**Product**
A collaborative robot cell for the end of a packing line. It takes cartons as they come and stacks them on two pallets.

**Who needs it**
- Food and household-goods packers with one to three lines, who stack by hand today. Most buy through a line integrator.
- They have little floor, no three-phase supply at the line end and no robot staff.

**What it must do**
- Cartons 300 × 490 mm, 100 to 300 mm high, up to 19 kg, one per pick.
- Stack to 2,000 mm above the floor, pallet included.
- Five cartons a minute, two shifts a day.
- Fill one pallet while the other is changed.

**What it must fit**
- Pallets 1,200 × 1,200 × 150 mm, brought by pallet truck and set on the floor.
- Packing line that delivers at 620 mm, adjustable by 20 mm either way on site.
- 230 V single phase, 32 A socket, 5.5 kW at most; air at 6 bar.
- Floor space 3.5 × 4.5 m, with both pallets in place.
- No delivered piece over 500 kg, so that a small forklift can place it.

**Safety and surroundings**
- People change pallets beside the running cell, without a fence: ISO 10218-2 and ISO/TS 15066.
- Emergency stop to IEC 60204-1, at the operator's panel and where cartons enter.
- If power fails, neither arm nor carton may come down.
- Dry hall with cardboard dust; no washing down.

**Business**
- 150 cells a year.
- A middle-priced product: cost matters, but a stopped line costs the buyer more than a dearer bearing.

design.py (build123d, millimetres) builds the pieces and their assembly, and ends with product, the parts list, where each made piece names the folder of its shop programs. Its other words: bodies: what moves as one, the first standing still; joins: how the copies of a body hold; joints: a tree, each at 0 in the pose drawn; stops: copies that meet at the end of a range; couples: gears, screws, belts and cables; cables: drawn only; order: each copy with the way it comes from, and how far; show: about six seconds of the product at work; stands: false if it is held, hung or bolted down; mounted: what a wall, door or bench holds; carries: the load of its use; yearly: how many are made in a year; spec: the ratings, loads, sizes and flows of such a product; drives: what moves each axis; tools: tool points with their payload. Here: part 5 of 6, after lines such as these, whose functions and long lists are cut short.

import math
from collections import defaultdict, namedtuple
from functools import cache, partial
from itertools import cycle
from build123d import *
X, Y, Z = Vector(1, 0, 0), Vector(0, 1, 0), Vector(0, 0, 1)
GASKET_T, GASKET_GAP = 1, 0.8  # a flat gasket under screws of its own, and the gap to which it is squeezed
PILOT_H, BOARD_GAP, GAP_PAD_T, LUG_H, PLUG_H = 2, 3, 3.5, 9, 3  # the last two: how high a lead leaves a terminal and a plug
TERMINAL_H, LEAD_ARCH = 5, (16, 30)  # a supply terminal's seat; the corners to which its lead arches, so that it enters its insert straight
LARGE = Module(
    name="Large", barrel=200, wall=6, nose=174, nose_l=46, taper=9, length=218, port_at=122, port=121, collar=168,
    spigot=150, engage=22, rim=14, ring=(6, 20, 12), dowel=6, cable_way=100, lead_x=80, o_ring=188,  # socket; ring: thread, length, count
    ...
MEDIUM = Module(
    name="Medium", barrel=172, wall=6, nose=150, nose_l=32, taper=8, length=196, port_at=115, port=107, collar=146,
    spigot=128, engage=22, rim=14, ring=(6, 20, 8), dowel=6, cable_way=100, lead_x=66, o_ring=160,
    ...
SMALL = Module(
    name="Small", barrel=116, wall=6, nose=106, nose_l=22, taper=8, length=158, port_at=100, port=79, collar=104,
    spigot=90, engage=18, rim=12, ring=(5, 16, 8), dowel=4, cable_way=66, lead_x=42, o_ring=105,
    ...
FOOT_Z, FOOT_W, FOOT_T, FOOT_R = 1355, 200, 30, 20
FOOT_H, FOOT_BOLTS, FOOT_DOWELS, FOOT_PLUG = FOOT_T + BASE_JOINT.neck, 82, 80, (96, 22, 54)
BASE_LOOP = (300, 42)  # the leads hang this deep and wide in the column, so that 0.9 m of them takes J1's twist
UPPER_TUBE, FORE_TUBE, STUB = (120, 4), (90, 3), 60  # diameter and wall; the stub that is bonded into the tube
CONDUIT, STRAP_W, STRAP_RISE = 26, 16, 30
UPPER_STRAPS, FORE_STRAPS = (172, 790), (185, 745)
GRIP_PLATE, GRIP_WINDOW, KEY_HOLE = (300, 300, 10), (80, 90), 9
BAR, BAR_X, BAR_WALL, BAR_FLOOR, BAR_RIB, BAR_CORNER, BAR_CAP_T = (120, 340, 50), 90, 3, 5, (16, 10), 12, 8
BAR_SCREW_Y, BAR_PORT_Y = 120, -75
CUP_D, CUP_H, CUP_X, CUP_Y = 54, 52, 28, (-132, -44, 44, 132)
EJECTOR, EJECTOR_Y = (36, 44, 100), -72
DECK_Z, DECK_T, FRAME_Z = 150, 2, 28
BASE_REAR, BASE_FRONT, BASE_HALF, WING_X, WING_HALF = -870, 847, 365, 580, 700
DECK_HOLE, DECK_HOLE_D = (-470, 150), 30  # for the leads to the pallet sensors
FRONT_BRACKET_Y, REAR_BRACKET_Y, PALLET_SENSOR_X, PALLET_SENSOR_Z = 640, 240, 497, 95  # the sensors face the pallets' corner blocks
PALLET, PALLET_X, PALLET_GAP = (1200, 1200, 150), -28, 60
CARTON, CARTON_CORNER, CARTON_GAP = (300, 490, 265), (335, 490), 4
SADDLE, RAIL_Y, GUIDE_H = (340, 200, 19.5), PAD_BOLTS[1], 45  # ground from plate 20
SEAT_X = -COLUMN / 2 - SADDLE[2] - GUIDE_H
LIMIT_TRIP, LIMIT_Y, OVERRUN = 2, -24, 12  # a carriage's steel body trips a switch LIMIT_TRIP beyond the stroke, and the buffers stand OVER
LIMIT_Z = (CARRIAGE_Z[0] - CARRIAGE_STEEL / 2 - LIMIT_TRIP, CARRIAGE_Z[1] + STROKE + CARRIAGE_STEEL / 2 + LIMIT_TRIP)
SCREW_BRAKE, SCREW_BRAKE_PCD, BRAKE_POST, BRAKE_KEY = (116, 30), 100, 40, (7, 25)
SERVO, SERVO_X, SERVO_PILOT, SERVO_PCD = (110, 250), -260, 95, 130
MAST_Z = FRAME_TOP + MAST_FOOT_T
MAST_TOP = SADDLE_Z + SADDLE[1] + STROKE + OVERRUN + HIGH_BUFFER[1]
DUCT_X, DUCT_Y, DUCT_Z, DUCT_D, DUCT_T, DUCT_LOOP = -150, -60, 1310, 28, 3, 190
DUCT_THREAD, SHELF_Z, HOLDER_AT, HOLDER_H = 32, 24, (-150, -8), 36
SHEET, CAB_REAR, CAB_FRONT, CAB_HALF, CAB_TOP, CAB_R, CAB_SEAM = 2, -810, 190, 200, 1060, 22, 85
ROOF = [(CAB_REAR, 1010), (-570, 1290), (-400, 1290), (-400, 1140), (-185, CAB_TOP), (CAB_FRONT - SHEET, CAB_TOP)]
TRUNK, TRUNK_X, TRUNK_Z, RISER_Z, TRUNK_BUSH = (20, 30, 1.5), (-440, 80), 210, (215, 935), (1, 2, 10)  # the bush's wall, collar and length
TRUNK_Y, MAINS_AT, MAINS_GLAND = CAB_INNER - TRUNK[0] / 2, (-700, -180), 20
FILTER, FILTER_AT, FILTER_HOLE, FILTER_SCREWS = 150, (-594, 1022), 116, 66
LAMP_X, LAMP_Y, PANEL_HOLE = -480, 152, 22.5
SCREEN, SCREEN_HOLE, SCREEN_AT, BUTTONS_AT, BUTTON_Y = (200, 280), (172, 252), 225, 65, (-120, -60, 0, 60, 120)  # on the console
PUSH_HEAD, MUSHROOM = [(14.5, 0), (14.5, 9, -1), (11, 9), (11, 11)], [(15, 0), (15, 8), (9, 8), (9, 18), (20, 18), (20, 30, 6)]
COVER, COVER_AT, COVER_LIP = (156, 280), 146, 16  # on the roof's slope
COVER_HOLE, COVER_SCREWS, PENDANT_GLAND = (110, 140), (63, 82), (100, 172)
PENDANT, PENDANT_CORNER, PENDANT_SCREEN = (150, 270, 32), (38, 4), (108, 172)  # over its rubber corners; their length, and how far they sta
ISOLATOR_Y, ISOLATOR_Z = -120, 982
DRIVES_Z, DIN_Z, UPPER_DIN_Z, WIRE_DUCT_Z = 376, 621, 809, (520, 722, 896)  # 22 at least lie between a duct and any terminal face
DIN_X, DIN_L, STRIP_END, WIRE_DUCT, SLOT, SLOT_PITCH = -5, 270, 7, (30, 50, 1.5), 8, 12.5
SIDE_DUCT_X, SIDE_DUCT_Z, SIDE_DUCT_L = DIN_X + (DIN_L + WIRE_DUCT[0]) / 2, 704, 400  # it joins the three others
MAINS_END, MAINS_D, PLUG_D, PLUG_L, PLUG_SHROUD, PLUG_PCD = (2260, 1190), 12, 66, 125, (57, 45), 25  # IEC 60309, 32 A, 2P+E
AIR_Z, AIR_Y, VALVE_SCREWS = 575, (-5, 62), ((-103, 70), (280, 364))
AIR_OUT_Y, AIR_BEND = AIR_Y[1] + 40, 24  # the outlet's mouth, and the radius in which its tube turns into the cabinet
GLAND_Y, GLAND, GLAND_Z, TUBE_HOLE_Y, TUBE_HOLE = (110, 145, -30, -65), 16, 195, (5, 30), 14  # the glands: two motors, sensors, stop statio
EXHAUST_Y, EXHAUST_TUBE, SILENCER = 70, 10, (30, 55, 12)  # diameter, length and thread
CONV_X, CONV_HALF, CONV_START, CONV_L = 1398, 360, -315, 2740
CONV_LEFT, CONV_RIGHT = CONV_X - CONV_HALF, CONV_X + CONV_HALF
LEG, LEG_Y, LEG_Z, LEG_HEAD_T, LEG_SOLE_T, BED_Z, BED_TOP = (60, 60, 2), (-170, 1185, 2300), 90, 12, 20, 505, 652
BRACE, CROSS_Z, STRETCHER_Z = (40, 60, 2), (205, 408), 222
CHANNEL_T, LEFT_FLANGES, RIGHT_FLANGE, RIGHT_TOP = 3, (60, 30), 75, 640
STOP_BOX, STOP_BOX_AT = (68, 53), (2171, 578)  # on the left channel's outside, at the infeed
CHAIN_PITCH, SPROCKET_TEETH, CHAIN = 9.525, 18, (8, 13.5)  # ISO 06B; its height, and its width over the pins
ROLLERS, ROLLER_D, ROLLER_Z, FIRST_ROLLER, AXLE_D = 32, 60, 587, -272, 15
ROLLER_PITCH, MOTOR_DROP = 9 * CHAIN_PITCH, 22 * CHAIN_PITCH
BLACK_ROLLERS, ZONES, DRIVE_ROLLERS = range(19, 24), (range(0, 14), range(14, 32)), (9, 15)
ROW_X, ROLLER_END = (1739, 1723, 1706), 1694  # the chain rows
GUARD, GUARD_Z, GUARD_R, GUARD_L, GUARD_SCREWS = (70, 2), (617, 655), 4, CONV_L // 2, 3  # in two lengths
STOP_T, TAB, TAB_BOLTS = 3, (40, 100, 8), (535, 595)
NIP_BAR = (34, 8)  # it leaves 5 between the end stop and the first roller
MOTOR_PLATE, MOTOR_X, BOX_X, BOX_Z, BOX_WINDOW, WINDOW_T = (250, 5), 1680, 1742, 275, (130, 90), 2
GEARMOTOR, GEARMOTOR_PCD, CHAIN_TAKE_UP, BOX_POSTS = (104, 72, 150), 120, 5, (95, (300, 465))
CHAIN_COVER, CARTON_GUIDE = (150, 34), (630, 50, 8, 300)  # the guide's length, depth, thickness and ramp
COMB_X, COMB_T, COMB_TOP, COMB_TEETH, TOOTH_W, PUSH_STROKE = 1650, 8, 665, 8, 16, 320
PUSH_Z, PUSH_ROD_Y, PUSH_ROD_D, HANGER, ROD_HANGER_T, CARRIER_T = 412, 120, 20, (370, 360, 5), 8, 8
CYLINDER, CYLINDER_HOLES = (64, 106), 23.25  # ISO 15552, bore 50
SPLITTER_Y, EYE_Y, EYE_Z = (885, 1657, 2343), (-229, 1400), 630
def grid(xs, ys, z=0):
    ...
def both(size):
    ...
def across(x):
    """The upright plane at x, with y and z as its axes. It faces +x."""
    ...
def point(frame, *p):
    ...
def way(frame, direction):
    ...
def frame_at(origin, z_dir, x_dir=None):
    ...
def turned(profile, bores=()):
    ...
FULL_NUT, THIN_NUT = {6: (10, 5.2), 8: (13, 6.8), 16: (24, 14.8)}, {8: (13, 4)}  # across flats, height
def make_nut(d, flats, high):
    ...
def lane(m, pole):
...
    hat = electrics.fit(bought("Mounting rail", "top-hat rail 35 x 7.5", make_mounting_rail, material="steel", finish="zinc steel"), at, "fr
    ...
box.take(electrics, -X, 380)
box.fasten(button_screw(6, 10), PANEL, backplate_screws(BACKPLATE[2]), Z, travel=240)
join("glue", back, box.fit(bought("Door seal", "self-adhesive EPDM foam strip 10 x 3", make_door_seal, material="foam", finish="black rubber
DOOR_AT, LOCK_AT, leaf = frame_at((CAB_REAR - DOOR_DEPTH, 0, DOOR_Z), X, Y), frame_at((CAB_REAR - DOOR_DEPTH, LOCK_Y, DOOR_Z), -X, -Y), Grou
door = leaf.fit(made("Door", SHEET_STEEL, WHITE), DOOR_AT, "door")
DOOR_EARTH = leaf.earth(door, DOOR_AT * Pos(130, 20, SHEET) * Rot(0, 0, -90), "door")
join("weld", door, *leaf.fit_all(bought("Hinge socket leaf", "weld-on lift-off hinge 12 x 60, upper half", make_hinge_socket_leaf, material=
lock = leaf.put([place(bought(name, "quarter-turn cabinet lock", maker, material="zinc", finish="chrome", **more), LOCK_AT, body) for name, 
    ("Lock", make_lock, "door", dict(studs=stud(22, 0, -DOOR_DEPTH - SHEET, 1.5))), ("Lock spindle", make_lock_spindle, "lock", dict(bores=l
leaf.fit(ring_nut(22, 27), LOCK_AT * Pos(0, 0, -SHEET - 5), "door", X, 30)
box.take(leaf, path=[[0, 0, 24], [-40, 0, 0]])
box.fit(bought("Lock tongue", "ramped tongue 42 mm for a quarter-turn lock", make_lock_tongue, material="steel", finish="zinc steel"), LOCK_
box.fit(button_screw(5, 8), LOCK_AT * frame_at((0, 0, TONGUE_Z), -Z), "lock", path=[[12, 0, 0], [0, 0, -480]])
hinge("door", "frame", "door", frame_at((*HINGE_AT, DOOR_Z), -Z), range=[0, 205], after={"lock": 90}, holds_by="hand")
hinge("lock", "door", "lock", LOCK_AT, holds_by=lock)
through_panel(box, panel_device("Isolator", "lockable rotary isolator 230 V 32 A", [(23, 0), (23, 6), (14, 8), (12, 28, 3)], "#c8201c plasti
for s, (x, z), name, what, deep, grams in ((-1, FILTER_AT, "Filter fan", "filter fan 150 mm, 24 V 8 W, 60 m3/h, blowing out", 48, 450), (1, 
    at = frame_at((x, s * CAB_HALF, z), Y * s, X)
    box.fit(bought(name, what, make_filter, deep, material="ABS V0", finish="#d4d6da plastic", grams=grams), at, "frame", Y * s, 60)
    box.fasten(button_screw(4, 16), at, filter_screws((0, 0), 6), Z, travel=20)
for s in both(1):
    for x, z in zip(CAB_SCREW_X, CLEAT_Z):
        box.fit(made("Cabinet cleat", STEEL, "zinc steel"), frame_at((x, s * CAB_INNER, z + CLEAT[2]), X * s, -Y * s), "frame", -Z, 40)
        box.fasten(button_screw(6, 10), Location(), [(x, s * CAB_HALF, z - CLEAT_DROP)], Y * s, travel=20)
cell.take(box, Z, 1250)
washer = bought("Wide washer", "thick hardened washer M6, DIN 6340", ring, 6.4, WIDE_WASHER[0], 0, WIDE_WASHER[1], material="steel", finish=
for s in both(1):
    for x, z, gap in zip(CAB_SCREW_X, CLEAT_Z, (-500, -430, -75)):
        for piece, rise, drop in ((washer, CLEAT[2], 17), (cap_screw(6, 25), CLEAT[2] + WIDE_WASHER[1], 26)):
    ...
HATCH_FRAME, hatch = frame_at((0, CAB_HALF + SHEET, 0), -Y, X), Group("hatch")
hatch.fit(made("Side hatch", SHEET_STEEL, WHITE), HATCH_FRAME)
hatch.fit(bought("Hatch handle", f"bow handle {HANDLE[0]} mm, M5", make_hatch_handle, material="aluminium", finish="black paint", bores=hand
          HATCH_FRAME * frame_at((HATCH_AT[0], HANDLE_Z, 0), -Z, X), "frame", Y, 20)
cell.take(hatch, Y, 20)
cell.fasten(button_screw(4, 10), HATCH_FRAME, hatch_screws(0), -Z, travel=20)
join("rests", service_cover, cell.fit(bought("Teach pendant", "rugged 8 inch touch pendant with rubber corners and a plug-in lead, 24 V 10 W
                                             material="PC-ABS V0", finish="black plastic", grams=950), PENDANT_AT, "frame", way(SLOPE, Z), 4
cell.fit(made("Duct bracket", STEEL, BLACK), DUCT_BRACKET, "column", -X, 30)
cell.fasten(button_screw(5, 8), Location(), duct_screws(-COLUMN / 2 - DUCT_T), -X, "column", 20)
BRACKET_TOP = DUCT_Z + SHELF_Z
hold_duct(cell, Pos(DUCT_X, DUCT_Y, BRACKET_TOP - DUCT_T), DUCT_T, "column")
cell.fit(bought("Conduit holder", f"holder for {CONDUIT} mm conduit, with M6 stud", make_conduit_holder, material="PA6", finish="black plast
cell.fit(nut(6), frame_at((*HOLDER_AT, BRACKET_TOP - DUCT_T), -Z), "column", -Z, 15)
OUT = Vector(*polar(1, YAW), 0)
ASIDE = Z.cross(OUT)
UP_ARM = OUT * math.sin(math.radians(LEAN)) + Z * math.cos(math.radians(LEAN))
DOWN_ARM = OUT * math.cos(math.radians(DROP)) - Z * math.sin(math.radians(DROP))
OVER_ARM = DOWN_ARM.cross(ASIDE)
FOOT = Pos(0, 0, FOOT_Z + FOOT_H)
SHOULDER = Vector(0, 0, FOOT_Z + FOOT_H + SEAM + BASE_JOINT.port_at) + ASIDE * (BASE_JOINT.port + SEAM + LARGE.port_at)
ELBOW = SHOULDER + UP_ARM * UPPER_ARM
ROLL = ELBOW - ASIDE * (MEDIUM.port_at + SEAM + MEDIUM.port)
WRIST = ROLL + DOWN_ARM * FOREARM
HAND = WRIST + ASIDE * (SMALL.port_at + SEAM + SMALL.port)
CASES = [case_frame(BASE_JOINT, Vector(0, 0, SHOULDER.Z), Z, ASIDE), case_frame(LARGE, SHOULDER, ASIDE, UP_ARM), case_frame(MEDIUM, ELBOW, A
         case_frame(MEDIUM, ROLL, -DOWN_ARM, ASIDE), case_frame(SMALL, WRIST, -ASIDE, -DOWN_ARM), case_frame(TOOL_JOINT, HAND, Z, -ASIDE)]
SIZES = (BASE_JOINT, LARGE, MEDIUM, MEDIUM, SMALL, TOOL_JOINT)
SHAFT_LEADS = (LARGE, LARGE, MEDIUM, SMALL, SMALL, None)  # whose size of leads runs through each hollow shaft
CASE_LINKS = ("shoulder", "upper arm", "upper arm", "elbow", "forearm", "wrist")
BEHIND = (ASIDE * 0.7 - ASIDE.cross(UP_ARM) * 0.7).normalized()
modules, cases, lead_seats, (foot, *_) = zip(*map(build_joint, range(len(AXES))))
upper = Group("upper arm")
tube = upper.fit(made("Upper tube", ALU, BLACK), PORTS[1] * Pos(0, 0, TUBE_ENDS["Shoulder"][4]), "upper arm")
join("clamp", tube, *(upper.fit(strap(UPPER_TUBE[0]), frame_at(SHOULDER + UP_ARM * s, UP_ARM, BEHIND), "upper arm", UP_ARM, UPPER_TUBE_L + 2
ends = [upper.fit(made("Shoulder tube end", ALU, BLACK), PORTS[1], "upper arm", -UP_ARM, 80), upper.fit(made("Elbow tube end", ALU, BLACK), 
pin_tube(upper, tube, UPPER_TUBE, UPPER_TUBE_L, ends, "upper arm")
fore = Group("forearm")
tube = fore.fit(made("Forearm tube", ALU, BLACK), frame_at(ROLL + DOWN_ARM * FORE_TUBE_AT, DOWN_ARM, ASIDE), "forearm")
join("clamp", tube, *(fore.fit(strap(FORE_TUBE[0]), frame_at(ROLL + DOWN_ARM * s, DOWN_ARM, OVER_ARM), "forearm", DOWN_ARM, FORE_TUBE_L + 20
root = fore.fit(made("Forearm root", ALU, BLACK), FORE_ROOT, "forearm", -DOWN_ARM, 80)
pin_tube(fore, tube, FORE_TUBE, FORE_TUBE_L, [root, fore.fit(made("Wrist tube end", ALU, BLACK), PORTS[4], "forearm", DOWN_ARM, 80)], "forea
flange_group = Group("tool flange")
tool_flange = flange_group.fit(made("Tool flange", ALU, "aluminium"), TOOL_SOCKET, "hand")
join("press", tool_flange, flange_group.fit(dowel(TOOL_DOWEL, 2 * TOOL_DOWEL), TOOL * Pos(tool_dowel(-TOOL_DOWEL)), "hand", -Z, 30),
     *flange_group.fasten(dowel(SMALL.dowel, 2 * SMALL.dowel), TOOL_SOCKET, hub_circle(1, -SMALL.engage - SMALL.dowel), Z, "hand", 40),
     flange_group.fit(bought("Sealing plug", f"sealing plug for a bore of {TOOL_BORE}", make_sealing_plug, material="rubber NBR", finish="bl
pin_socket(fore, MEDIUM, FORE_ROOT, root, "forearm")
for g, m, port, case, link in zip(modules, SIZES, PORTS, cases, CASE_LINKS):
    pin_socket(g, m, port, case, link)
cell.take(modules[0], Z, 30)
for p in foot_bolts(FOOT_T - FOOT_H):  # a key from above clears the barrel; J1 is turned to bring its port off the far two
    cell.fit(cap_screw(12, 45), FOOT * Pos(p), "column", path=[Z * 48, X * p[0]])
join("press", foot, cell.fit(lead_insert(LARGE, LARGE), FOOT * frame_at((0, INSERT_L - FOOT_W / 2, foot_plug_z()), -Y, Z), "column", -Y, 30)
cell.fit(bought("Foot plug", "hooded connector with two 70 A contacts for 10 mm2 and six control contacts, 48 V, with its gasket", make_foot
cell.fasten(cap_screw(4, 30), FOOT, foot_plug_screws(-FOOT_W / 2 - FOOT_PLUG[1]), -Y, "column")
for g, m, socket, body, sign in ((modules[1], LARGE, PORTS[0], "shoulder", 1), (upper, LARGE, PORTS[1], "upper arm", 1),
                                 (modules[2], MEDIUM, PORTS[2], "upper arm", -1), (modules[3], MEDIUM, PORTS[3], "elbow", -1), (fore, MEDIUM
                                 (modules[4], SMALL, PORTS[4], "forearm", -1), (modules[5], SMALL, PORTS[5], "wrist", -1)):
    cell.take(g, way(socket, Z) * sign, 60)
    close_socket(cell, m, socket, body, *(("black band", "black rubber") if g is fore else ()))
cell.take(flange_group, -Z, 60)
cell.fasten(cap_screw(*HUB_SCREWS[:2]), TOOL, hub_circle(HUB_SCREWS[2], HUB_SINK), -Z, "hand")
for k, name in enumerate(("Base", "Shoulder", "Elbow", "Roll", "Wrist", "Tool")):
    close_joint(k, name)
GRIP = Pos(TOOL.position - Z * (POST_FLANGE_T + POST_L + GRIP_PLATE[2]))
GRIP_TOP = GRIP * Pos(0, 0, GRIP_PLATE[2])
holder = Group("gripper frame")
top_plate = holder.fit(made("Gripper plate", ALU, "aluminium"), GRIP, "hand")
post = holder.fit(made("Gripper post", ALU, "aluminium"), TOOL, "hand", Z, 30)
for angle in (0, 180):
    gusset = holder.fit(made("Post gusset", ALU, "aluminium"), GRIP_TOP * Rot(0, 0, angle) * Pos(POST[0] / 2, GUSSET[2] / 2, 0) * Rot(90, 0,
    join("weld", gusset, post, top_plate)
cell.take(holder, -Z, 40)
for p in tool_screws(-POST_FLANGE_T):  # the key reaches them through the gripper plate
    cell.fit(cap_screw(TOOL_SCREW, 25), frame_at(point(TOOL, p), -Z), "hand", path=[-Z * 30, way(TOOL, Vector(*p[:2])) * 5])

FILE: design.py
for sign in both(1):
    at, bar = GRIP * Pos(sign * BAR_X, 0, 0), Group(f"vacuum bar {sign + 3 >> 1}")
    bar.fit(made("Vacuum bar", "aluminium 6063-T6", "aluminium"), at, "hand")
    for end in both(1):
        face = at * frame_at((0, end * BAR[1] / 2, -BAR[2] / 2), Y * end, X)
        bar.fit(made("Bar gasket", "rubber NBR", "black rubber"), face, "hand", Y * end, 20)
        bar.fit(made("Bar cap", ALU, "#2b2d31 paint"), face * Pos(0, 0, GASKET_GAP), "hand", Y * end, 20)
        bar.fasten(button_screw(5, 20), at, bar_cap_points(end * (BAR[1] / 2 + GASKET_GAP + BAR_CAP_T)), Y * end, "hand")
    seats, cups = [at * Pos(p) for p in cup_points()], f"bellows suction cup {CUP_D} mm; sealed M10 x 1 stem with a flow check that shuts when the cup is uncovered"
    for seat in seats:
        bar.put([place(bought("Cup stem", cups, make_cup_stem, grams=8, material="aluminium", finish="aluminium", studs=stud(10, 0, BAR_FLOOR, 1)), seat, "hand"),
                 place(bought("Suction cup", cups, make_cup, grams=24, material="rubber NBR", finish="#1c48b0 rubber"), seat, "hand")], -Z, 20)
    bar.fit(bought("Elbow fitting", "push-in elbow M10 x 1 with coated thread, for 8 mm tube", make_elbow_fitting, grams=16, material="brass", finish="nickel", studs=stud(10, 0, -BAR_RIB[1], 1)),
            at * Pos(0, BAR_PORT_Y, 0) * Rot(0, 0, 90 + 90 * sign), "hand", Z, 20)
    cell.take(bar, -Z, 60)
    cell.fasten(button_screw(5, 16), at, bar_screw_points(GRIP_PLATE[2]), Z, "hand", 30)
    hose(8, "blue plastic", [("hand", point(at, -sign * 20, BAR_PORT_Y, 18), -X * sign), ("hand", point(GRIP_TOP, sign * EJECTOR[0] / 2, EJECTOR_Y, 24), -X * sign)])
cell.fit(bought("Ejector", "compact vacuum ejector 24 V, 200 l/min, open without current, with blow-off valve, check valve and vacuum switch", make_ejector, grams=380, material="aluminium", finish="aluminium",
                bores=ejector_holes()), GRIP_TOP, "hand", Z - Y, 60)
cell.fasten(button_screw(5, 10), GRIP_TOP, ejector_screws(4), Z, "hand", 20)
INLET = GRIP_TOP * Pos(0, EJECTOR_Y, EJECTOR[2])
cell.fit(bought("Conduit fitting", "conduit fitting M25 x 1.5", make_conduit_fitting, material="PA6", finish="black plastic", studs=stud(25, 0, -9, 1.5)), INLET, "hand", Z, 20)
TOOL_POINT = GRIP.position - Z * (BAR[2] + CUP_H)
VACUUM = {"of": "air", "bar": 0.6, "in": point(seats[0], 0, 0, -20), "out": point(at, -20, BAR_PORT_Y, 18), "bore": 4}  # from a cup to its bar's elbow; the valves lie in bought units


# The arm's leads run from board to board: 48 V plus (red), the control lead (blue) and minus (black), side by side.
# They are finely stranded FEP cores, which wind round each other as a joint turns. pole: 1, 0 or -1.
# Every length is gripped at both ends by an insert in a metal seat: in the bell over the hollow shaft, in the holder by the side port, or in
# the foot. An insert holds about 40 N of pull on a core and 2 Nm of twist, so neither reaches a terminal or a plug. A full turn of a
# joint takes up 2 mm of the outer cores; the bend before the side port gives 7 to 10.
def terminal(m, pole, way_out):
    """Where a lead leaves a board for the hollow shaft (0) or the side port (1)."""
    return (m.terminals[way_out], pole * m.terminal_y, m.board_top + TERMINAL_H + m.leads[0] / 2) if pole else (m.plugs[way_out] + 2, 0, m.board_top + PLUG_H)


def shaft_path(k, pole, y):
    """From a drive board through its grommet into the hollow shaft. The roll joint feeds the wrists from its fused terminal."""
    m = SIZES[k]
    start = terminal(m, pole, 0)
    start = (*m.fused, start[2]) if (k, pole) == (3, 1) else start
    arch = LEAD_ARCH[pole != 0 and SHAFT_LEADS[k] is not SMALL]
    return on(CASE_LINKS[k], start, (0, y, m.board_top + arch), (0, y, m.encoder_z), frame=CASES[k])


def port_path(k, pole, y):
    """From a drive board down past the motor and out of the side port."""
    m = SIZES[k]
    x = m.lead_x
    return on(CASE_LINKS[k], terminal(m, pole, 1), (x, y, m.board_top + LEAD_ARCH[0]), (x, y, m.port_at), (m.port - 5, y, m.port_at), frame=CASES[k])


def twist(k, start, end, y):
    """Three places between two modules, by which the leads turn from the lie of the first to that of the next."""
    first, second = way(CASES[k], Y), way(CASES[k + 1], Y)
    a, b = start[1] - first * y, end[1] - second * y
    angle = math.degrees(math.atan2(round(first.cross(second).dot((b - a).normalized()), 6) + 0, first.dot(second)))
    return [((start if n < 3 else end)[0], a + (b - a) * n / 4 + first.rotate(Axis((0, 0, 0), b - a), angle * n / 4) * y) for n in (1, 2, 3)]

for pole, finish in ((1, "red rubber"), (0, "blue rubber"), (-1, "black rubber")):
    for first, k, second, m in ((port_path, 0, shaft_path, LARGE), (port_path, 1, port_path, MEDIUM), (shaft_path, 2, port_path, MEDIUM), (shaft_path, 3, port_path, SMALL), (shaft_path, 4, port_path, SMALL)):
        start, onward = first(k, pole, lane(m, pole)), second(k + 1, pole, lane(m, pole))
        cable(m.leads[pole == 0], finish, start + twist(k, start[-1], onward[-1], lane(m, pole)) + onward[::-1], 3 * m.leads[pole == 0])
    down = shaft_path(0, pole, lane(LARGE, pole))
    x, y, z = down[-1][1].X, down[-1][1].Y, point(FOOT, 0, 0, foot_plug_z()).Z
    deep, wide = FOOT_Z - BASE_LOOP[0], y - BASE_LOOP[1]
    cable(LARGE.leads[pole == 0], finish, down + on("column", (x, y, deep), (x, wide, deep), (x, wide, z), (x, 3 - FOOT_W / 2 - FOOT_PLUG[1], z)), 3 * LARGE.leads[pole == 0])


# ---------------------------------------------------------------- the conveyor
belt_line = Group("conveyor")
legs, stretchers = {}, {}
for k, x in enumerate(LEG_X):
    for n, y in enumerate(LEG_Y):
        if n:
            brace = belt_line.fit(made(("Long stretcher", "Short stretcher")[n - 1], STEEL, WHITE), lying((x + (2 * k - 1) * 6, LEG_Y[n - 1] + LEG[1] / 2, STRETCHER_Z), Y), "frame", Z, 400)
        legs[k, n] = belt_line.fit(made("Leg", STEEL, WHITE), Pos(x, y, LEG_Z + LEG_SOLE_T) * Rot(0, 0, 180), "frame", *((Z, 420) if legs else ()))
        if n:
            join("weld", brace, legs[k, n - 1], legs[k, n])
            stretchers[k, n] = brace
        join("weld", legs[k, n], belt_line.fit(made("Leg head", STEEL, WHITE), Pos(x, y, BED_Z - LEG_HEAD_T) * Rot(0, 0, 180 - 180 * k), "frame", Z, 20),
             belt_line.fit(made("Leg sole", STEEL, WHITE), Pos(x, y, LEG_Z), "frame", -Z, 20))
        if k == 0:
            legs[n] = belt_line.fit_all(made("Cross brace", STEEL, WHITE), [lying((CONV_LEFT + LEG[0], y, z), X) for z in CROSS_Z], "frame", X, 20)
        join("weld", legs[k, n], *legs[n])
STAND_EARTH = belt_line.earth(stretchers[1, 1], frame_at((LEG_X[1] + 6 - BRACE[0] / 2, ROLLER_Y[DRIVE_ROLLERS[0]] + 260, STRETCHER_Z), -X, Y))
for x, y, _ in grid(LEG_X, LEG_Y):
    foot_set = Group(f"levelling foot {x:g} {y:g}")
    mounted.append(foot_set.fit(bought("Levelling foot", "levelling foot 92 mm, M16 x 110", make_levelling_foot, material="steel", finish="#6d6f70 paint", grams=380, studs=stud(16, 36, LEG_Z + 45)), Pos(x, y, 0)))
    foot_set.fit(nut(16), Pos(x, y, LEG_Z - FULL_NUT[16][1]), "frame", Z, 70)
    belt_line.take(foot_set, -Z, 60)
for k, name in enumerate(("Left channel", "Right channel")):
    channel = Group(name.lower())
    profile = channel.fit(made(name, SHEET_STEEL, WHITE))
    channel.rivet(profile, Location(), right_channel_nuts() if k else [])
    join("weld", profile, channel.fit(made("Channel tab", STEEL, WHITE), frame_at((TAB_X[k], CONV_START + TAB[2], sum(TAB_BOLTS) / 2), -Y, X), "frame", -Y, 20))
    if k:
        join("weld", profile, channel.fit(made("Channel end", SHEET_STEEL, WHITE), frame_at((0, CONV_START + CONV_L + CHANNEL_T, 0), -Y, X), "frame", Y, 20))
    else:
        what = "emergency stop station, two break contacts, 24 V"
        channel.put([place(bought("Stop box", what, make_stop_box, material="PC", finish="#f2c20c plastic", grams=170, bores=stop_box_holes())),
                     place(bought("Stop box button", what, turned, [(0, 0), *MUSHROOM, (0, MUSHROOM[-1][1])], material="PA6", finish="#c8201c plastic", grams=25),
                           frame_at((LEFT_WEB - CHANNEL_T - STOP_BOX[1], *STOP_BOX_AT), -X))], -X, 70)
        channel.fasten(button_screw(4, 10), Location(), stop_box_screws(LEFT_WEB), X, travel=20)
    belt_line.take(channel, Z, 20)
    belt_line.fasten(cap_screw(10, 16), Location(), leg_bolts(k, BED_Z + CHANNEL_T), Z, travel=30)

FACING = frame_at((0, 0, 0), X, Y)  # for plates that stand across the rollers' ends
pusher, CARRIER_X = Group("pusher"), COMB_X + COMB_T
pusher.fit(made("Cylinder hanger", STEEL, WHITE))
AIR_CYLINDER, what = Pos(HANGER_FACE, PUSH_Y, PUSH_Z) * FACING, f"pneumatic cylinder ISO 15552, bore 50, stroke {PUSH_STROKE}, lengthened rod, with push-in ports and two reed switches"
cylinder = pusher.put([place(bought("Pusher cylinder", what, make_pusher_cylinder, material="aluminium", finish="#d9dad6 paint", grams=2100, bores=cylinder_holes()), AIR_CYLINDER),
                       place(bought("Pusher piston", what, make_pusher_piston, material="steel", finish="chrome", grams=1300, studs=stud(16, ROD_TIP, ROD_TIP - ROD_THREAD, 1.5)), AIR_CYLINDER, "pusher")], X, 140)
pusher.fasten(cap_screw(8, 16), Location(), cylinder_screws(ROD_SPAN[1]), -X, travel=30)
pusher.fit(made("Pusher carrier", ALU, "aluminium"), Pos(CARRIER_X, 0, 0) * FACING, "pusher", -X, 40)
pusher.fit(bought("Rod nut", "ISO4035 M16x1.5", make_nut, 16, 24, 8), Pos(CARRIER_X - 8, PUSH_Y, PUSH_Z) * FACING, "pusher", -X, 30)
for x, y, z in rod_ends(CARRIER_X):
    at = frame_at((x, y, z), -X, Y)
    pusher.fit(bought("Linear bush", "long flanged linear ball bush LMF20L", make_linear_bush, material="steel", finish="steel", grams=260), at, "pusher", -X, 90)
    pusher.fasten(cap_screw(5, 16), at, bush_screws(BUSH[3]), Z, "pusher", 30)
    pusher.fit(bought("Guide rod", "hardened and ground shaft 20 mm, ends tapped M8", make_guide_rod, material="steel", finish="chrome", bores=guide_rod_holes()), Pos(0, y, z) * FACING, "frame", -X, 150)
pusher.fit(made("Rod hanger", STEEL, WHITE), Pos(LEFT_WEB, 0, 0) * FACING, "frame", -X, 20)
pusher.fasten(button_screw(8, 16), Location(), rod_ends(HANGER_FACE), X, travel=30)
pusher.fasten(button_screw(8, 16), Location(), rod_ends(LEFT_WEB), -X, travel=30)
belt_line.take(pusher, path=[[0, 0, -60], [0, 420, 0], [1300, 0, 0]])


def hang(bolts, t, aside=0):
    """Bolts a flange of that thickness under the right channel. Its nuts come from the side, round what stands in their way."""
    belt_line.fasten(cap_screw(8, 16), Location(), bolts(BED_Z + CHANNEL_T), Z, travel=30)
    for p, s in zip(bolts(BED_Z - t), both(1)):
        belt_line.fit(nut(8), frame_at(p, -Z), path=[-Z * 15, *([Y * s * aside] if aside else []), X * 80])


hang(shelf_bolts, HANGER[2], 69)
belt_line.fasten(button_screw(8, 12), Location(), hanger_bolts(LEFT_WEB - CHANNEL_T), -X, travel=30)
joints.append(dict(name="pusher", type="slide", on="frame", moves="pusher", at=AIR_CYLINDER.position, axis=-X, range=[0, PUSH_STROKE]))
stops += [dict(joint="pusher", at=end, between=cylinder[::-1]) for end in (0, PUSH_STROKE)]
drives.append(dict(joint="pusher", by=cylinder, rated=190, peak=1170, speed=300))  # at its regulator's 1 bar, and at the line's 6; a carton slides with 75 N

motor_sets = []
for zone, k in enumerate(DRIVE_ROLLERS, 1):
    at, body, drive = Pos(0, ROLLER_Y[k], 0), f"zone {zone} motor", Group(f"zone {zone} drive")
    shaft_at, what = at * Pos(MOTOR_X, 0, MOTOR_Z) * FACING, "geared motor 104 mm, 230 V 200 W, 18:1"
    join("weld", drive.fit(made("Motor plate", STEEL, WHITE), at),
         drive.fit(made("Chain cover", SHEET_STEEL, WHITE), at * Pos(MOTOR_X + MOTOR_PLATE[1], 0, BED_Z - 1 - CHAIN_COVER[1] / 2) * FACING, "frame", X, 20))
    motor = drive.put([place(bought("Gearmotor", what, make_gearmotor, material="aluminium", finish="black paint", grams=6500, bores=gearmotor_holes()), shaft_at),
                       place(bought("Gearmotor shaft", what, make_gearmotor_shaft, material="steel", finish="steel", grams=110), shaft_at, body)], -X, 70)
    drive.fasten(cap_screw(8, 16), at, gearmotor_screws(MOTOR_X + MOTOR_PLATE[1]), X, travel=30)
    drive.fit(key(15, SPROCKET_KEY[1]), shaft_at * Pos(0, 0, SPROCKET_KEY[0]), body, way(shaft_at, -X), 8)
    wheel = drive.fit(bought("Motor sprocket", f"sprocket 06B, {SPROCKET_TEETH} teeth, bore 15 with keyway", make_motor_sprocket, material="steel", finish="blackened steel", bores=motor_sprocket_holes()), shaft_at, body, X, 50)
    drive.fasten(bought("Set screw M5x6", "ISO4026 M5x6", make_set_screw, 5, 6), shaft_at, [(12.5, 0, ROW_X[2] - MOTOR_X + 12)], X, body, 15)
    drive.fasten(spacer(5, BOX_X - SHEET - MOTOR_X - MOTOR_PLATE[1], 8), at, box_posts(MOTOR_X + MOTOR_PLATE[1]), X, travel=20)
    belt_line.take(drive, X, 330)
    hang(partial(plate_bolts, ROLLER_Y[k]), MOTOR_PLATE[1])
    hinge(body, "frame", body, shaft_at)
    drives.append(dict(joint=body, by=motor, rated=20, peak=30, speed=470))
    motor_sets.append((body, wheel))

shells = []
for k, y in enumerate(ROLLER_Y):
    name = "Drive roller" if k in DRIVE_ROLLERS else "Sleeved roller" if k in BLACK_ROLLERS else "Roller"
    at, rows, body = Pos(0, y, ROLLER_Z) * FACING, 2 + (k in DRIVE_ROLLERS), f"roller {k + 1}"
    what = f"conveyor roller {ROLLER_D} x {RIGHT_WEB - LEFT_WEB} with {rows} sprockets 06B" + ", rubber sleeved" * (k in BLACK_ROLLERS)
    shells.append(place(bought(name, what, make_roller, rows, material="steel", finish="black rubber" if k in BLACK_ROLLERS else "zinc steel", grams=1450), at, body))
    belt_line.put([shells[-1], place(bought(f"{name} axle", what, make_roller_axle, material="steel", finish="zinc steel", grams=600, bores=axle_holes()), at)], Z, 130)
    hinge(body, "frame", body, at)
belt_line.fasten(bolt(8, 16), Location(), roller_bolts(CONV_RIGHT), X, travel=30)
belt_line.fasten(bolt(8, 16), Location(), roller_bolts(LEFT_WEB - CHANNEL_T), -X, travel=30)
belt_line.fit(made("Pusher comb", STAINLESS, "stainless steel"), Pos(COMB_X, 0, 0) * FACING, "pusher", Z, 160)
belt_line.fasten(button_screw(6, 16), Location(), comb_screws(COMB_X), -X, "pusher", 30)
for zone, driven, (body, wheel) in zip(ZONES, DRIVE_ROLLERS, motor_sets):  # each chain is laid on open and closed by its connecting link
    chain = belt_line.fit(bought("Drive chain", "roller chain 06B, 62 links", make_chain, MOTOR_DROP, material="steel", finish="blackened steel", grams=240),
                          frame_at((ROW_X[2] - CHAIN[1] / 2, ROLLER_Y[driven], MOTOR_Z), X, Z), in_place="wound")
    couples.append(dict(follows=f"roller {driven + 1}", drive=body, between=[shells[driven], wheel], belt=chain))
    for k in sorted(zone[:-1], key=lambda k: abs(k + 0.5 - driven)):
        chain = belt_line.fit(bought("Roller chain", "roller chain 06B, 36 links", make_chain, ROLLER_PITCH, material="steel", finish="blackened steel", grams=140),
                              Pos(ROW_X[k % 2] - CHAIN[1] / 2, ROLLER_Y[k], ROLLER_Z) * FACING, in_place="wound")
        follower, driver = (k, k + 1) if k < driven else (k + 1, k)
        couples.append(dict(follows=f"roller {follower + 1}", drive=f"roller {driver + 1}", between=[shells[follower], shells[driver]], belt=chain))
    at, guard = Pos(0, ROLLER_Y[driven], 0), Group(f"{body} guard")
    join("glue", guard.fit(made("Chain box", SHEET_STEEL, WHITE), at), guard.fit(made("Box window", "PC", "#2a2a2c plastic"), at * Pos(BOX_X - SHEET - WINDOW_T, 0, MOTOR_Z + 8) * FACING, "frame", -X, 80))
    belt_line.take(guard, X, 110)
    belt_line.fasten(button_screw(5, 10), at, box_posts(BOX_X), X, travel=30)
guard = Group("chain guard")
fingers = guard.fit(made("Finger strip", SHEET_STEEL, YELLOW), across(CONV_RIGHT + 2 * GUARD[1] - GUARD[0]).location)
covers = [guard.fit(made("Chain guard", SHEET_STEEL, YELLOW), Pos(0, shift, 0), "frame", Z, 40) for shift in GUARD_SHIFTS]
join("weld", fingers, *covers)  # in spots
join("weld", covers[0], guard.fit(made("Carton guide", STEEL, YELLOW), Pos(CONV_RIGHT + GUARD[1] - GUARD[0], TOOTH_Y[-1] + 40, GUARD_Z[0] + 4), "frame", -X, 20))  # stitched
belt_line.take(guard, Z, 100)
belt_line.fasten(button_screw(4, 10), Location(), [hole.at + Y * shift for shift in GUARD_SHIFTS for hole in chain_guard_holes()], X, travel=20)
at, end = frame_at((0, CONV_START, 0), -Y, X), Group("end stop")
join("weld", end.fit(made("End stop", STAINLESS, "stainless steel"), at), end.fit(made("Nip bar", STAINLESS, "stainless steel"), at * Pos(0, 0, -NIP_BAR[1]), "frame", Y, 20))  # stitched
belt_line.take(end, -Y, 30)
belt_line.fasten(button_screw(8, 12), Location(), [(x, CONV_START - STOP_T, z) for x in TAB_X for z in TAB_BOLTS], -Y, travel=20)
for y in SPLITTER_Y:
    belt_line.fit(bought("Splitter box", "sensor splitter box with two M12 sockets and two fixed leads, 24 V", make_splitter_box, material="PBT", finish="black plastic"), Pos(CONV_RIGHT, y, 0), "frame", X, 20)
    belt_line.fasten(button_screw(4, 25), Location(), splitter_screws(y, CONV_RIGHT + 14), X, travel=30)
belt_line.fit_all(barrel_sensor("Carton sensor", "diffuse photo sensor M18 x 1, 24 V, 400 mm", 18, 0, 46), [Pos(LEFT_WEB, y, EYE_Z) * FACING for y in EYE_Y], "frame", -X, 60)
belt_line.fit_all(sensor_nut(18, 24), [frame_at((LEFT_WEB - CHANNEL_T, y, EYE_Z), -X, Y) for y in EYE_Y], "frame", -X, 60)
cell.take(belt_line, X, 100)

# ---------------------------------------------------------------- what the cell works on
pallets = [cell.fit(bought("Pallet", "plastic pallet 1200 x 1200", make_pallet, material="HDPE", finish="#1f7fb4 plastic", grams=16000, prop=True),
                    Pos(PALLET_X, s * (BASE_HALF + PALLET_GAP + PALLET[1] / 2), 0), "frame", -X, 1500) for s in both(1)]
CARTON_AT = grid([CARTON_CORNER[0] - CARTON[0] / 2 - k * (CARTON[0] + CARTON_GAP) for k in range(3)], [CARTON_CORNER[1] + CARTON[1] / 2 + k * (CARTON[1] + CARTON_GAP) for k in range(2)], PALLET[2])
join("rests", pallets[1], *cell.fit_all(bought("Carton", "filled carton", make_carton, material="card", finish="#b88f5c paint", grams=12000, prop=True), [Pos(p) for p in CARTON_AT], "frame", Z, 300))


# ---------------------------------------------------------------- wiring and air
# 230 V, 24 A at most, on 3 x 4 mm2: 32 A plug, a gland in the deck of the rear bay, the steel riser, isolator, C25 breaker with
#   residual-current trip. No unswitched lead enters the lift's bay. From that breaker over C4 the 24 V and the logic supply;
#   and through two contactors in series, over C16 the arm supply (14 A), over C10 the lift drive (servo 5.5 A, the
#   drive's set limit; both brakes and encoders of the lift) and over C6 two inverters (gearmotors, 1.1 A each).
#   The cord's earth core goes to the earth terminals. Backplate, cabinet, door and mast have a wire and a stud each;
#   the conveyor's stand has its own, from the earth core of the first gearmotor's lead.
# 48 V 62 A: from the arm supply over its B63 breaker, up the hanging duct to the foot plug, and from board to board on two cores of
#   10 mm2 (red, black); behind the 25 A fuse on J4's board, 2.5 mm2 to the wrists. Each board drives its motor on three orange cores
#   (6 mm2 for 43 A, 4 mm2 for 31 A, 1.5 mm2 for 11 A), switches its brake and reads its encoders (grey leads).
# 48 V 3.3 A: the logic supply feeds three rails of the blue control lead, which also carries the bus: the boards' logic directly,
#   and their gate drivers and their brake coils (1.8 A) each through a pole of both contactors.
# 24 V 10 A: controller, safety relay, touchscreen, teach pendant, buttons, lamps, fan, valves, limit switches and pallet sensors; through duct and
#   conduit the ejector; through the contactors' fourth poles the lift's two brakes. The splitter boxes carry sensors only: the
#   first takes a carton sensor, the pusher's reed switches and the second box; that takes the other carton sensor and the third, whose
#   socket is for the feeding line's handshake. A box's M12 socket passes two signals, and the first box's trunk has eight cores.
# Each stop button has a four-core lead of its own, straight to the safety relay; the infeed's comes in by its own gland. Their contacts lie in
#   series in both channels, which the relay watches for shorts. Either button opens both, for a stop of category 1 (IEC 60204-1).
#   Two instant outputs go to the controller's safety input: it slows all axes under power, and holds them until their brakes have closed.
#   The third drops the dump valve, which vents the pusher; the gripper keeps its air. The delayed outputs drop the contactors 1 s later:
#   every motor loses its torque and every brake its supply, without any program.
#   The reset button closes the relay again. To free a person, the release switch is held: it feeds the brake rail alone, and the
#   brake that is chosen on the touchscreen opens in short pulses, with no power at any motor.
# Air, 6 bar: green hose, slide valve, air unit, valve block; from there the pusher, and through duct and conduit the ejector.
#   All that the valves vent is piped out through the front, to a silencer that catches its oil.
LEAD_BLACK, LEAD_GREY, AIR_BLUE, EARTH_GREEN = "black rubber", "grey rubber", "blue plastic", "#8fae2a rubber"
TRACKS = cycle((aside, deep) for aside in (-5, 0, 5) for deep in range(16, 50, 5))  # the leads lie side by side in the wire ducts
OVER_PLATE, BESIDE_PLATE, UNDER_PLATE = 960, 174, 208


# A tap is where a lead leaves a wire duct: x on the backplate, the height at which it ends, and the duct's height.
def slot(x):
    return DIN_X + SLOT_PITCH * round((x - DIN_X) / SLOT_PITCH)


def top_of(name, shift=0):
    x, z, tall = UNITS[name]
    return slot(x + shift), z + tall / 2, min(duct for duct in WIRE_DUCT_Z if duct > z)


def bottom_of(name, shift=0):
    x, z, tall = UNITS[name]
    return slot(x + shift), z - tall / 2, max(duct for duct in WIRE_DUCT_Z if duct < z)


def over(x):
    return slot(x), OVER_PLATE, WIRE_DUCT_Z[-1]


def under(x):
    return slot(x), UNDER_DUCTS, WIRE_DUCT_Z[0]


def beside(tap, z):
    """Out of the open end of a tap's duct, and up or down beside the plate."""
    return -BESIDE_PLATE, z, tap[2]


def ducted(d, start, end):
    """The corners of a lead from one tap to another."""
    (x0, z0, first), (x1, z1, last), (aside, deep) = start, end, next(TRACKS)
    aside *= d < 5
    round_side = [(SIDE_DUCT_X + aside, z + aside) for z in (first, last) if first != last]
    between = [(x0, first + aside), *round_side, (x1, last + aside)] if round_side or x0 != x1 else []
    return on("frame", *((x, z, deep) for x, z in ((x0, z0), *between, (x1, z1))), frame=GEAR_AT)


def wire(d, finish, start, end, *onward, lug=()):
    """A lead through the wire ducts, and on through points of the cell."""
    cable(d, finish, [*ducted(d, start, end), *on("frame", *onward), *lug], 3 * d)


def socket_of(name, shift):
    """From the row of sockets on a unit's front, and out of it."""
    x, z, tall = UNITS[name]
    deep, at = GEAR.get(name, GEAR["Conveyor inverter"])[3], PANEL_BACK if name == "Robot controller" else GEAR_AT
    return [point(at, x + shift, z + 20 - tall / 2, deep + out) for out in (-8, 25)]


def from_controller(y, z):
    """Out of a socket of the controller, and up or down behind the backplate."""
    socket, out = socket_of("Robot controller", y)
    return [socket, out, (out.X, y, z)]


def from_drive(name, shift, z):
    socket, out = socket_of(name, shift)
    return [socket, out, (out.X, out.Y, z)]


def in_trunk(s, aside, rise):
    """Through the near (-1) or far (1) trunk, forward."""
    return [(x, s * TRUNK_Y + aside, TRUNK_Z + rise) for x in (TRUNK_X[0] - 45, TRUNK_X[1] + 25)]


def over_deck(y, d, swing):
    """Out of the cabinet's front, and over the deck down to the floor."""
    deck = DECK_Z + d / 2 + 1
    return [(150, y, GLAND_Z), (300, y, GLAND_Z), (420, y + swing, deck), (870, y + swing + 100, deck), (960, y + swing + 260, d / 2 + 1)]


PLUG_AT = frame_at((*MAINS_END, PLUG_D / 2), Vector(2, 1, 0), Vector(-1, 2, 0))
cell.fit(bought("Mains plug", "earthed mains plug 230 V 32 A, IEC 60309, on a three-core cord", make_mains_plug, material="PA6", finish="#1f5fb4 plastic", grams=210), PLUG_AT, "frame", Z, 50)
floor, (x, y), isolator = MAINS_D / 2 + 0.5, MAINS_AT, CAB_REAR + 36
cable(MAINS_D, LEAD_BLACK, on("frame", point(PLUG_AT, 0, 0, 0), point(PLUG_AT, 0, 0, -40), (2120, 1125, floor), (1900, 1040, floor), (1680, 810, floor), (960, 480, floor), (500, y, floor), (x, y, floor),
                              (x, y, DECK_Z + 15), (x, -TRUNK_Y, RISER_Z[0] - 10), (x, -TRUNK_Y, ISOLATOR_Z), (isolator + 28, ISOLATOR_Y, ISOLATOR_Z), (isolator, ISOLATOR_Y, ISOLATOR_Z)))
tap = top_of("Breaker")
wire(6, LEAD_BLACK, tap, over(tap[0]), (isolator + 25, ISOLATOR_Y + 4, ISOLATOR_Z - 4), (isolator, ISOLATOR_Y + 4, ISOLATOR_Z - 4))
wire(4, LEAD_BLACK, bottom_of("Breaker", -10), bottom_of("First contactor", 12))
wire(4, LEAD_BLACK, top_of("First contactor"), top_of("Contactor", 12))
for k, name in enumerate(("Supply breaker", "Lift breaker", "Conveyor breaker")):
    wire(4, LEAD_BLACK, bottom_of("Contactor", 12), bottom_of(name))
    wire(4, LEAD_BLACK, top_of(name), top_of("Terminals", 12 * k - 24))
for name, shift, end in (("Arm supply", -24, 25), ("Lift drive", -12, 12), ("Conveyor inverter", 0, 12), ("Second inverter", 12, 0)):
    wire(5, LEAD_BLACK, bottom_of("Terminals", shift), top_of(name, end))
wire(4, LEAD_BLACK, bottom_of("Breaker", 10), bottom_of("Control breaker"))
for name in ("Control supply", "Logic supply"):
    wire(4, LEAD_BLACK, top_of("Control breaker"), bottom_of(name))
wire(6, "red rubber", top_of("Arm supply", -10), bottom_of("Arm breaker"))
wire(4, EARTH_GREEN, bottom_of("Terminals", 24), under(20), lug=PLATE_EARTH)
wire(4, EARTH_GREEN, top_of("Terminals", 12), over(-105), (-780, 115, OVER_PLATE), lug=CABINET_EARTH)
tap = top_of("Terminals", 24)
wire(4, EARTH_GREEN, tap, beside(tap, 760), (-790, 150, 740), lug=DOOR_EARTH)
tap = bottom_of("Terminals", 24)
wire(4, EARTH_GREEN, tap, beside(tap, UNDER_PLATE), (-520, 85, UNDER_PLATE), lug=FOOT_EARTH)

wire(4, LEAD_GREY, top_of("Logic supply"), bottom_of("First contactor", -12))
wire(4, LEAD_GREY, top_of("Control supply", -22), bottom_of("First contactor"))
wire(4, LEAD_GREY, bottom_of("Contactor"), top_of("Lift drive", -12))
relay = top_of("Safety relay")
for end in (top_of("Contactor"), top_of("First contactor", -12)):
    wire(4, LEAD_GREY, relay, end)

for tap, y in ((relay, 100), (top_of("Contactor"), 80), (top_of("Control supply", 12), -8)):  # the bus joins the control lead at the contactor
    wire(4, LEAD_GREY, tap, over(tap[0]), *from_controller(y, OVER_PLATE)[::-1])


def to_console(x, y):
    before = point(CONSOLE, x, y, -66)
    return [(before.X, y, OVER_PLATE + 15), before, point(CONSOLE, x, y, -36)]


for tap, y in ((relay, BUTTON_Y[2]), (relay, BUTTON_Y[1]), (top_of("First contactor", 12), BUTTON_Y[3])):  # stop, reset and release
    wire(4, LEAD_GREY, tap, over(tap[0]), *to_console(BUTTONS_AT, y))
for socket, end in ((20, to_console(SCREEN_AT - 60, 20)), (-62, to_console(BUTTONS_AT, BUTTON_Y[0])), (62, to_console(BUTTONS_AT, BUTTON_Y[-1])),
                    *((s * 90, [(LAMP_X, s * LAMP_Y, 1180), (LAMP_X, s * LAMP_Y, ROOF[1][1] - 20)]) for s in both(1)),
                    (-106, [(FILTER_AT[0] - 52, y, 970) for y in (-122, -152)])):
    cable(4, LEAD_GREY, on("frame", *from_controller(socket, OVER_PLATE + 15), *end))
(x, y), z = PENDANT_GLAND, COVER_LIP + 6
cable(6, LEAD_BLACK, on("frame", *from_controller(76, 1090), (-420, y, 1090))
      + on("frame", (x, y, -32), (x, y, 70), (x + 90, y, 70), (x + 90, y, z), (COVER_AT, y, z), (COVER_AT, PENDANT[1] / 2 - 2 * PENDANT_CORNER[1], z), frame=SLOPE))  # the pendant's lead
for socket, z in zip((106, 71), LIMIT_Z):
    cable(4, LEAD_GREY, on("frame", *from_controller(socket, z), (-400, RAIL_Y + LIMIT_Y, z), (SEAT_X - 30, RAIL_Y + LIMIT_Y, z)))
for s in both(1):
    cable(4, LEAD_GREY, on("frame", *from_controller(s * 35, 300), (DECK_HOLE[0], s * DECK_HOLE[1], 200), (DECK_HOLE[0], s * DECK_HOLE[1], 18),
                           (PALLET_SENSOR_X, s * 240, 18), (PALLET_SENSOR_X, s * 240, PALLET_SENSOR_Z), (PALLET_SENSOR_X, s * (INNER_HALF - 14), PALLET_SENSOR_Z)))

cable(8, "orange rubber", on("frame", *from_drive("Lift drive", -8, UNDER_PLATE), (-400, 26, UNDER_PLATE), (-400, 26, 380), (SERVO_X - SERVO[0] / 2, 26, 380)))
cable(5, LEAD_GREY, on("frame", *from_drive("Lift drive", -20, UNDER_PLATE), (-420, 38, UNDER_PLATE), (-420, 0, 400), (SERVO_X - 43, 0, 400)))
z = MAST_Z + BRAKE_POST + 20
cable(5, LEAD_GREY, on("frame", *from_drive("Lift drive", 18, UNDER_PLATE), (-400, -70, UNDER_PLATE), (-330, -66, MAST_Z + 16), (-200, -62, MAST_Z + 16), (-160, -55, MAST_Z + 3), (-75, -55, MAST_Z + 3),
                       (0, -100, MAST_Z + 3), (0, -100, z), (0, -SCREW_BRAKE[0] / 2, z)))
VALVE_Y, VALVE_FOOT = [VALVE_SCREWS[0][0] + 40 + 46 * k for k in range(3)], sum(VALVE_SCREWS[1]) / 2 - 62
cable(5, LEAD_GREY, on("frame", *from_controller(-75, 330), (-530, -TRUNK_Y + 4, TRUNK_Z + 9), *in_trunk(-1, 4, 9), (140, -150, TRUNK_Z + 9), (140, VALVE_Y[0], TRUNK_Z + 9), (140, VALVE_Y[0], VALVE_FOOT)))
relay, down = bottom_of("Safety relay"), [(-630, -TRUNK_Y, z) for z in (UNDER_DUCTS, TRUNK_Z)]
wire(4, LEAD_GREY, top_of("Control supply", -10), relay)
wire(4, LEAD_GREY, relay, under(107), *down, *in_trunk(-1, -4, 9), (158, -150, TRUNK_Z + 9), (158, VALVE_Y[1], TRUNK_Z + 9), (158, VALVE_Y[1], VALVE_FOOT))  # the dump valve
x, (y, z), post = LEFT_WEB - CHANNEL_T - STOP_BOX[1] / 2, STOP_BOX_AT, CONV_LEFT - 12
wire(6, LEAD_BLACK, relay, under(107), *down, *in_trunk(-1, -4, -9), *over_deck(GLAND_Y[3], 6, 70), (post, 420, 4), (post, LEG_Y[1] - 60, 4), (post, LEG_Y[1] - 60, 470),
     (post, y - 120, 470), (post, y - 120, z), (x, y - 70, z), (x, y - STOP_BOX[0] / 2, z))


# the hanging duct, and the conduit along the arm
def duct_path(dx=0, dy=0, beyond=0):
    """From the fitting in the mast's tie round the hanging loop and up to the fitting at the column's head."""
    x, y, back = DUCT_X + dx, DUCT_Y + dy, DUCT_X - DUCT_LOOP - dx
    return [("frame", (back, y, MAST_TOP - 5), -Z), ("frame", (back, y, 640), -Z), ("frame", (DUCT_X - DUCT_LOOP / 2, y, 640 - DUCT_LOOP / 2 - dx), X), ("frame", (x, y, 640), Z),
            ("frame", (x, y, CAB_TOP), Z), ("column", (x, y, DUCT_Z - 20), Z), ("column", (x, y, BRACKET_TOP - 8 + beyond), Z)]


def into_duct(dx, dy):
    return [(DUCT_X - DUCT_LOOP - dx, DUCT_Y + dy, z) for z in (MAST_TOP + 55, MAST_TOP)]


def through_duct(dx, dy, *onward):
    """The last lead goes on inside the duct."""
    cables[-1]["through"] += [[body, Vector(p), Vector(heading).normalized()] for body, p, heading in (*duct_path(dx, dy, 16)[1:], *onward)]


upper_eyes = [SHOULDER + UP_ARM * s + BEHIND * (UPPER_TUBE[0] / 2 + STRAP_RISE) for s in UPPER_STRAPS]
fore_eyes = [ROLL + DOWN_ARM * s + OVER_ARM * (FORE_TUBE[0] / 2 + STRAP_RISE) for s in FORE_STRAPS]
CONDUIT_PATH = [
    ("column", (HOLDER_AT[0], HOLDER_AT[1] - 12, BRACKET_TOP + HOLDER_H), Y), ("column", (HOLDER_AT[0], HOLDER_AT[1] + 12, BRACKET_TOP + HOLDER_H), Y),
    ("column", (DUCT_X + 10, 120, 1290), (0.2, 0.6, -1)), ("column", (-70, 195, 1200), (1, 0.7, 0)), ("column", (5, 245, 1290), Z), ("column", (-40, 195, 1400), (-1, -0.2, 0.3)),
    ("shoulder", (-130, 290, 1530), (0.1, 0.5, 1)), ("upper arm", upper_eyes[0], UP_ARM), ("upper arm", upper_eyes[1], UP_ARM),
    ("upper arm", ELBOW - UP_ARM * 95 - OUT * 125 - ASIDE * 60, UP_ARM * 0.4 - ASIDE), ("elbow", ROLL - OUT * 125 - ASIDE * 75 + Z * 22, OUT * 0.4 - ASIDE),
    ("elbow", ROLL + OUT * 30 - ASIDE * 125 - Z * 42, OUT - Z * 0.3), ("forearm", fore_eyes[0] - DOWN_ARM * 75 - ASIDE * 42 + OVER_ARM * 26, DOWN_ARM + ASIDE * 0.9), ("forearm", fore_eyes[0], DOWN_ARM),
    ("forearm", fore_eyes[1], DOWN_ARM), ("forearm", WRIST + OUT * 175 + ASIDE * 45 + Z * 72, OUT + ASIDE * 0.4 - Z * 0.5), ("wrist", HAND + OUT * 215 - ASIDE * 50 - Z * 25, -Z),
    ("hand", point(INLET, 60, -10, 100), (-1, 0, -0.8)), ("hand", point(INLET, 0, 0, 28), -Z)]


def through_conduit(aside):
    """The places of a lead that lies this far off the conduit's middle, down to the ejector."""
    beside, path = X, []
    for body, p, heading in (*CONDUIT_PATH, ("hand", point(INLET, 0, 0, -10), -Z)):
        beside = Vector(heading).cross(beside).cross(Vector(heading)).normalized()
        path.append((body, Vector(p) + beside * aside, heading))
    return path


hose(DUCT_D, LEAD_BLACK, duct_path())
hose(CONDUIT, LEAD_BLACK, CONDUIT_PATH)
for d, tap, dx, dy, rise in ((6, top_of("Arm breaker"), 0.5, -5, 0), (6, top_of("Arm supply", -22), 6.5, -1, -7), (4, top_of("Contactor", -12), -6, -4, 7)):  # plus, minus and the control lead
    y, height = DUCT_Y + dy, FOOT_Z + 42 + rise
    wire(d, LEAD_BLACK, tap, beside(tap, OVER_PLATE), (-500, y, OVER_PLATE), (-440, y, MAST_TOP + 55), *into_duct(dx, dy))
    through_duct(dx, dy, ("column", (-110, -FOOT_W / 2 - 4, height), (1, -0.5, 0)), ("column", (-FOOT_PLUG[0] / 2, -(FOOT_W + FOOT_PLUG[1]) / 2, height), X))
cable(4, LEAD_BLACK, on("frame", *from_controller(-48, MAST_TOP + 55), *into_duct(-8, 1)))  # the ejector's lead
through_duct(-8, 1, *through_conduit(-5))
cable(8, AIR_BLUE, on("frame", (157, VALVE_Y[0], VALVE_FOOT), (157, VALVE_Y[0], TRUNK_Z + 1), (150, -150, TRUNK_Z + 1), *in_trunk(-1, 3, 1)[::-1], (-530, -TRUNK_Y + 3, 260), (-420, -TRUNK_Y + 10, 520),
                      (-420, -TRUNK_Y + 10, 960), (-420, DUCT_Y + 7, MAST_TOP + 55), *into_duct(0, 7)), 24)
through_duct(0, 7, *through_conduit(3))

# over the deck and the floor to the conveyor
hose(12, "#14584a plastic", [("frame", point(AIR, AIR_Y[0] - 94, 0, 27), -Y), ("frame", (225, -135, 520), -Z), ("frame", (300, -60, 290), (0.6, 0.5, -1)), ("frame", (560, 40, 160), (1, 0.3, 0)),
                             ("frame", (840, 130, 158), (1, 0.5, 0)), ("frame", (1020, 330, 7), (1, 0.4, 0)), ("frame", (1640, 485, 7), X), ("frame", (2010, 480, 7), X), ("frame", (2200, 570, 7), (1, 0.8, 0))])
cable(8, AIR_BLUE, on("frame", point(AIR, AIR_OUT_Y, 0, 27), point(AIR, AIR_OUT_Y + AIR_BEND, 0, 27), (150, AIR_OUT_Y + AIR_BEND, AIR_Z), (150, 75, 470), (177, 60, 420), (177, 60, 374)), AIR_BEND)
x, y = CAB_FRONT - SHEET - 11, VALVE_SCREWS[0][1] + 10
cable(EXHAUST_TUBE, AIR_BLUE, on("frame", (x, y, 340), (x, y + 60, 340), (125, y + 60, 265), (125, EXHAUST_Y, GLAND_Z), (CAB_FRONT, EXHAUST_Y, GLAND_Z)), 30)
for k, (y, name) in enumerate(zip(GLAND_Y, ("Conveyor inverter", "Second inverter"))):
    x, motor_y, rise = MOTOR_X - GEARMOTOR[1] - 50, ROLLER_Y[DRIVE_ROLLERS[k]], 12 * k - 6
    cable(9, LEAD_BLACK, on("frame", *from_drive(name, -10, TRUNK_Z + rise), (-720, TRUNK_Y, TRUNK_Z + rise), *in_trunk(1, 0, rise), *over_deck(y, 9, 40),
                            (x, motor_y + 130, 5), (x, motor_y + 130, MOTOR_Z), (x, motor_y + GEARMOTOR[0] / 2 + 28, MOTOR_Z)), 27)
for k, (y, reach) in enumerate(zip(TUBE_HOLE_Y, (16, CYLINDER[1] + PUSH_STROKE - 16))):
    x, track = HANGER_FACE + reach, PUSH_Y + CYLINDER[0] / 2 + 14
    cable(8, LEAD_BLACK, on("frame", (150, VALVE_Y[2] + 16 * k - 8, VALVE_FOOT), *over_deck(y, 8, 70), (1660, y + 330, 5), (1660, y + 330, 340), (1740, track, 340),
                            (HANGER_FACE + 26, track, 340), *([(HANGER_FACE + 26, track, PUSH_Z + 10), (x - 20, track, PUSH_Z + 10)] if k else [(x, track, PUSH_Z - 10)]), (x, track - 14, PUSH_Z + 20 * k - 10)), 24)
for y, box_y in zip(EYE_Y, SPLITTER_Y):
    cable(4, LEAD_BLACK, on("frame", (LEFT_WEB - 46, y, EYE_Z), (CONV_LEFT - 12, y, EYE_Z), (CONV_LEFT - 12, y, 470), (CONV_LEFT - 12, box_y - 80, 470), (CONV_X, box_y - 120, 492), (CONV_RIGHT + 40, box_y - 120, 492),
                            (CONV_RIGHT + 40, box_y, BED_Z + 53), (CONV_RIGHT + 20, box_y, BED_Z + 53)))
x, box_foot, spare = CONV_RIGHT + 7, BED_Z + 22, BED_Z + 77
cable(6, LEAD_BLACK, on("frame", *from_controller(-98, 330), (-540, -TRUNK_Y + 4, TRUNK_Z - 9), *in_trunk(-1, 4, -9), *over_deck(GLAND_Y[2], 6, 70),
                        (x, SPLITTER_Y[0] - 140, 4), (x, SPLITTER_Y[0], 300), (x, SPLITTER_Y[0], box_foot)))
for y, onward in zip(SPLITTER_Y, SPLITTER_Y[1:]):
    cable(4, LEAD_BLACK, on("frame", (x, onward, box_foot), (x, onward, 480), (x, y + 90, 480), (CONV_RIGHT + 54, y, spare), (CONV_RIGHT + 20, y, spare)))
x, y = MOTOR_X - GEARMOTOR[1] - 30, ROLLER_Y[DRIVE_ROLLERS[0]] + GEARMOTOR[0] / 2 + 28
cable(4, EARTH_GREEN, on("frame", (x, y, MOTOR_Z - 16), (x, y + 70, MOTOR_Z - 16), (x + 90, y + 70, STRETCHER_Z)) + STAND_EARTH)
x, y = CONV_RIGHT + 7, PUSH_Y + CYLINDER[0] / 2 - 2
cable(3, LEAD_BLACK, on("frame", (HANGER_FACE + 60, y, PUSH_Z), (HANGER_FACE + 60, y + 30, PUSH_Z), (x, y + 90, 490), (x, SPLITTER_Y[0] - 9, 490), (x, SPLITTER_Y[0] - 9, box_foot)))

if __name__ == "__main__":

    def copies(piece):
        shape = makers[piece]()
        return [at * shape for at in places[piece]]

    assembly = Compound(children=[
        *copies("Side tube"),  # Side tube
        *copies("Rear tube"),  # Rear tube
        *copies("Cross tube"),  # Cross tube
        *copies("Wing tube"),  # Wing tube
        *copies("Wing strut"),  # Wing strut
        *copies("Front tube"),  # Front tube
        *copies("Tube cap"),  # Tube cap
        *copies("Rub rail"),  # Rub rail
        *copies("Belt pan"),  # Belt pan
        *copies("Mounting pad"),  # Mounting pad
        *copies("Rivet nut M5"),  # Rivet nut M5
        *copies("Rivet nut M8"),  # Rivet nut M8
        *copies("Floor bracket"),  # Floor bracket
        *copies("Bolt M8x20"),  # Bolt M8x20
        *copies("Guide beam"),  # Guide beam
        *copies("Beam cap"),  # Beam cap
        *copies("Thin nut M8"),  # Thin nut M8
        *copies("Beam sole"),  # Beam sole
        *copies("Beam shoe"),  # Beam shoe
        *copies("Beam gusset"),  # Beam gusset
        *copies("Pallet sensor"),  # Pallet sensor
        *copies("Sensor nut M18"),  # Sensor nut M18
        *copies("Deck"),  # Deck
        *copies("Mains gland"),  # Mains gland
        *copies("Ring nut M20"),  # Ring nut M20
        *copies("Button screw M5x12"),  # Button screw M5x12
        *copies("Grommet 30"),  # Grommet 30
        *copies("Mast foot"),  # Mast foot
        *copies("Mast sole"),  # Mast sole
        *copies("Rail seat"),  # Rail seat
        *copies("Mast web"),  # Mast web
        *copies("Cap screw M12x35"),  # Cap screw M12x35
        *copies("Dowel 8x30"),  # Dowel 8x30
        *copies("Mast back"),  # Mast back
        *copies("Cap screw M8x20"),  # Cap screw M8x20
        *copies("Dowel 6x12"),  # Dowel 6x12
        *copies("Limit switch"),  # Limit switch
        *copies("Sensor nut M8"),  # Sensor nut M8
        *copies("Rail"),  # Rail
        *copies("Carriage"),  # Carriage
        *copies("Cap screw M8x30"),  # Cap screw M8x30
        *copies("Screw support"),  # Screw support
        *copies("Screw support race"),  # Screw support race
        *copies("Clamp ring"),  # Clamp ring
        *copies("Spacer M6x40"),  # Spacer M6x40
        *copies("Screw brake"),  # Screw brake
        *copies("Screw brake disc"),  # Screw brake disc
        *copies("Cap screw M6x40"),  # Cap screw M6x40
        *copies("Lower buffer"),  # Lower buffer
        *copies("Lift servo"),  # Lift servo
        *copies("Lift servo shaft"),  # Lift servo shaft
        *copies("Servo nut bar"),  # Servo nut bar
        *copies("Cap screw M8x40"),  # Cap screw M8x40
        *copies("Earth stud"),  # Earth stud
        *copies("Earth washer"),  # Earth washer
        *copies("Earth lug"),  # Earth lug
        *copies("Nut M6"),  # Nut M6
        *copies("Column"),  # Column
        *copies("Column floor"),  # Column floor
        *copies("Column head"),  # Column head
        *copies("Saddle"),  # Saddle
        *copies("Saddle gusset"),  # Saddle gusset
        *copies("Dowel 8x16"),  # Dowel 8x16
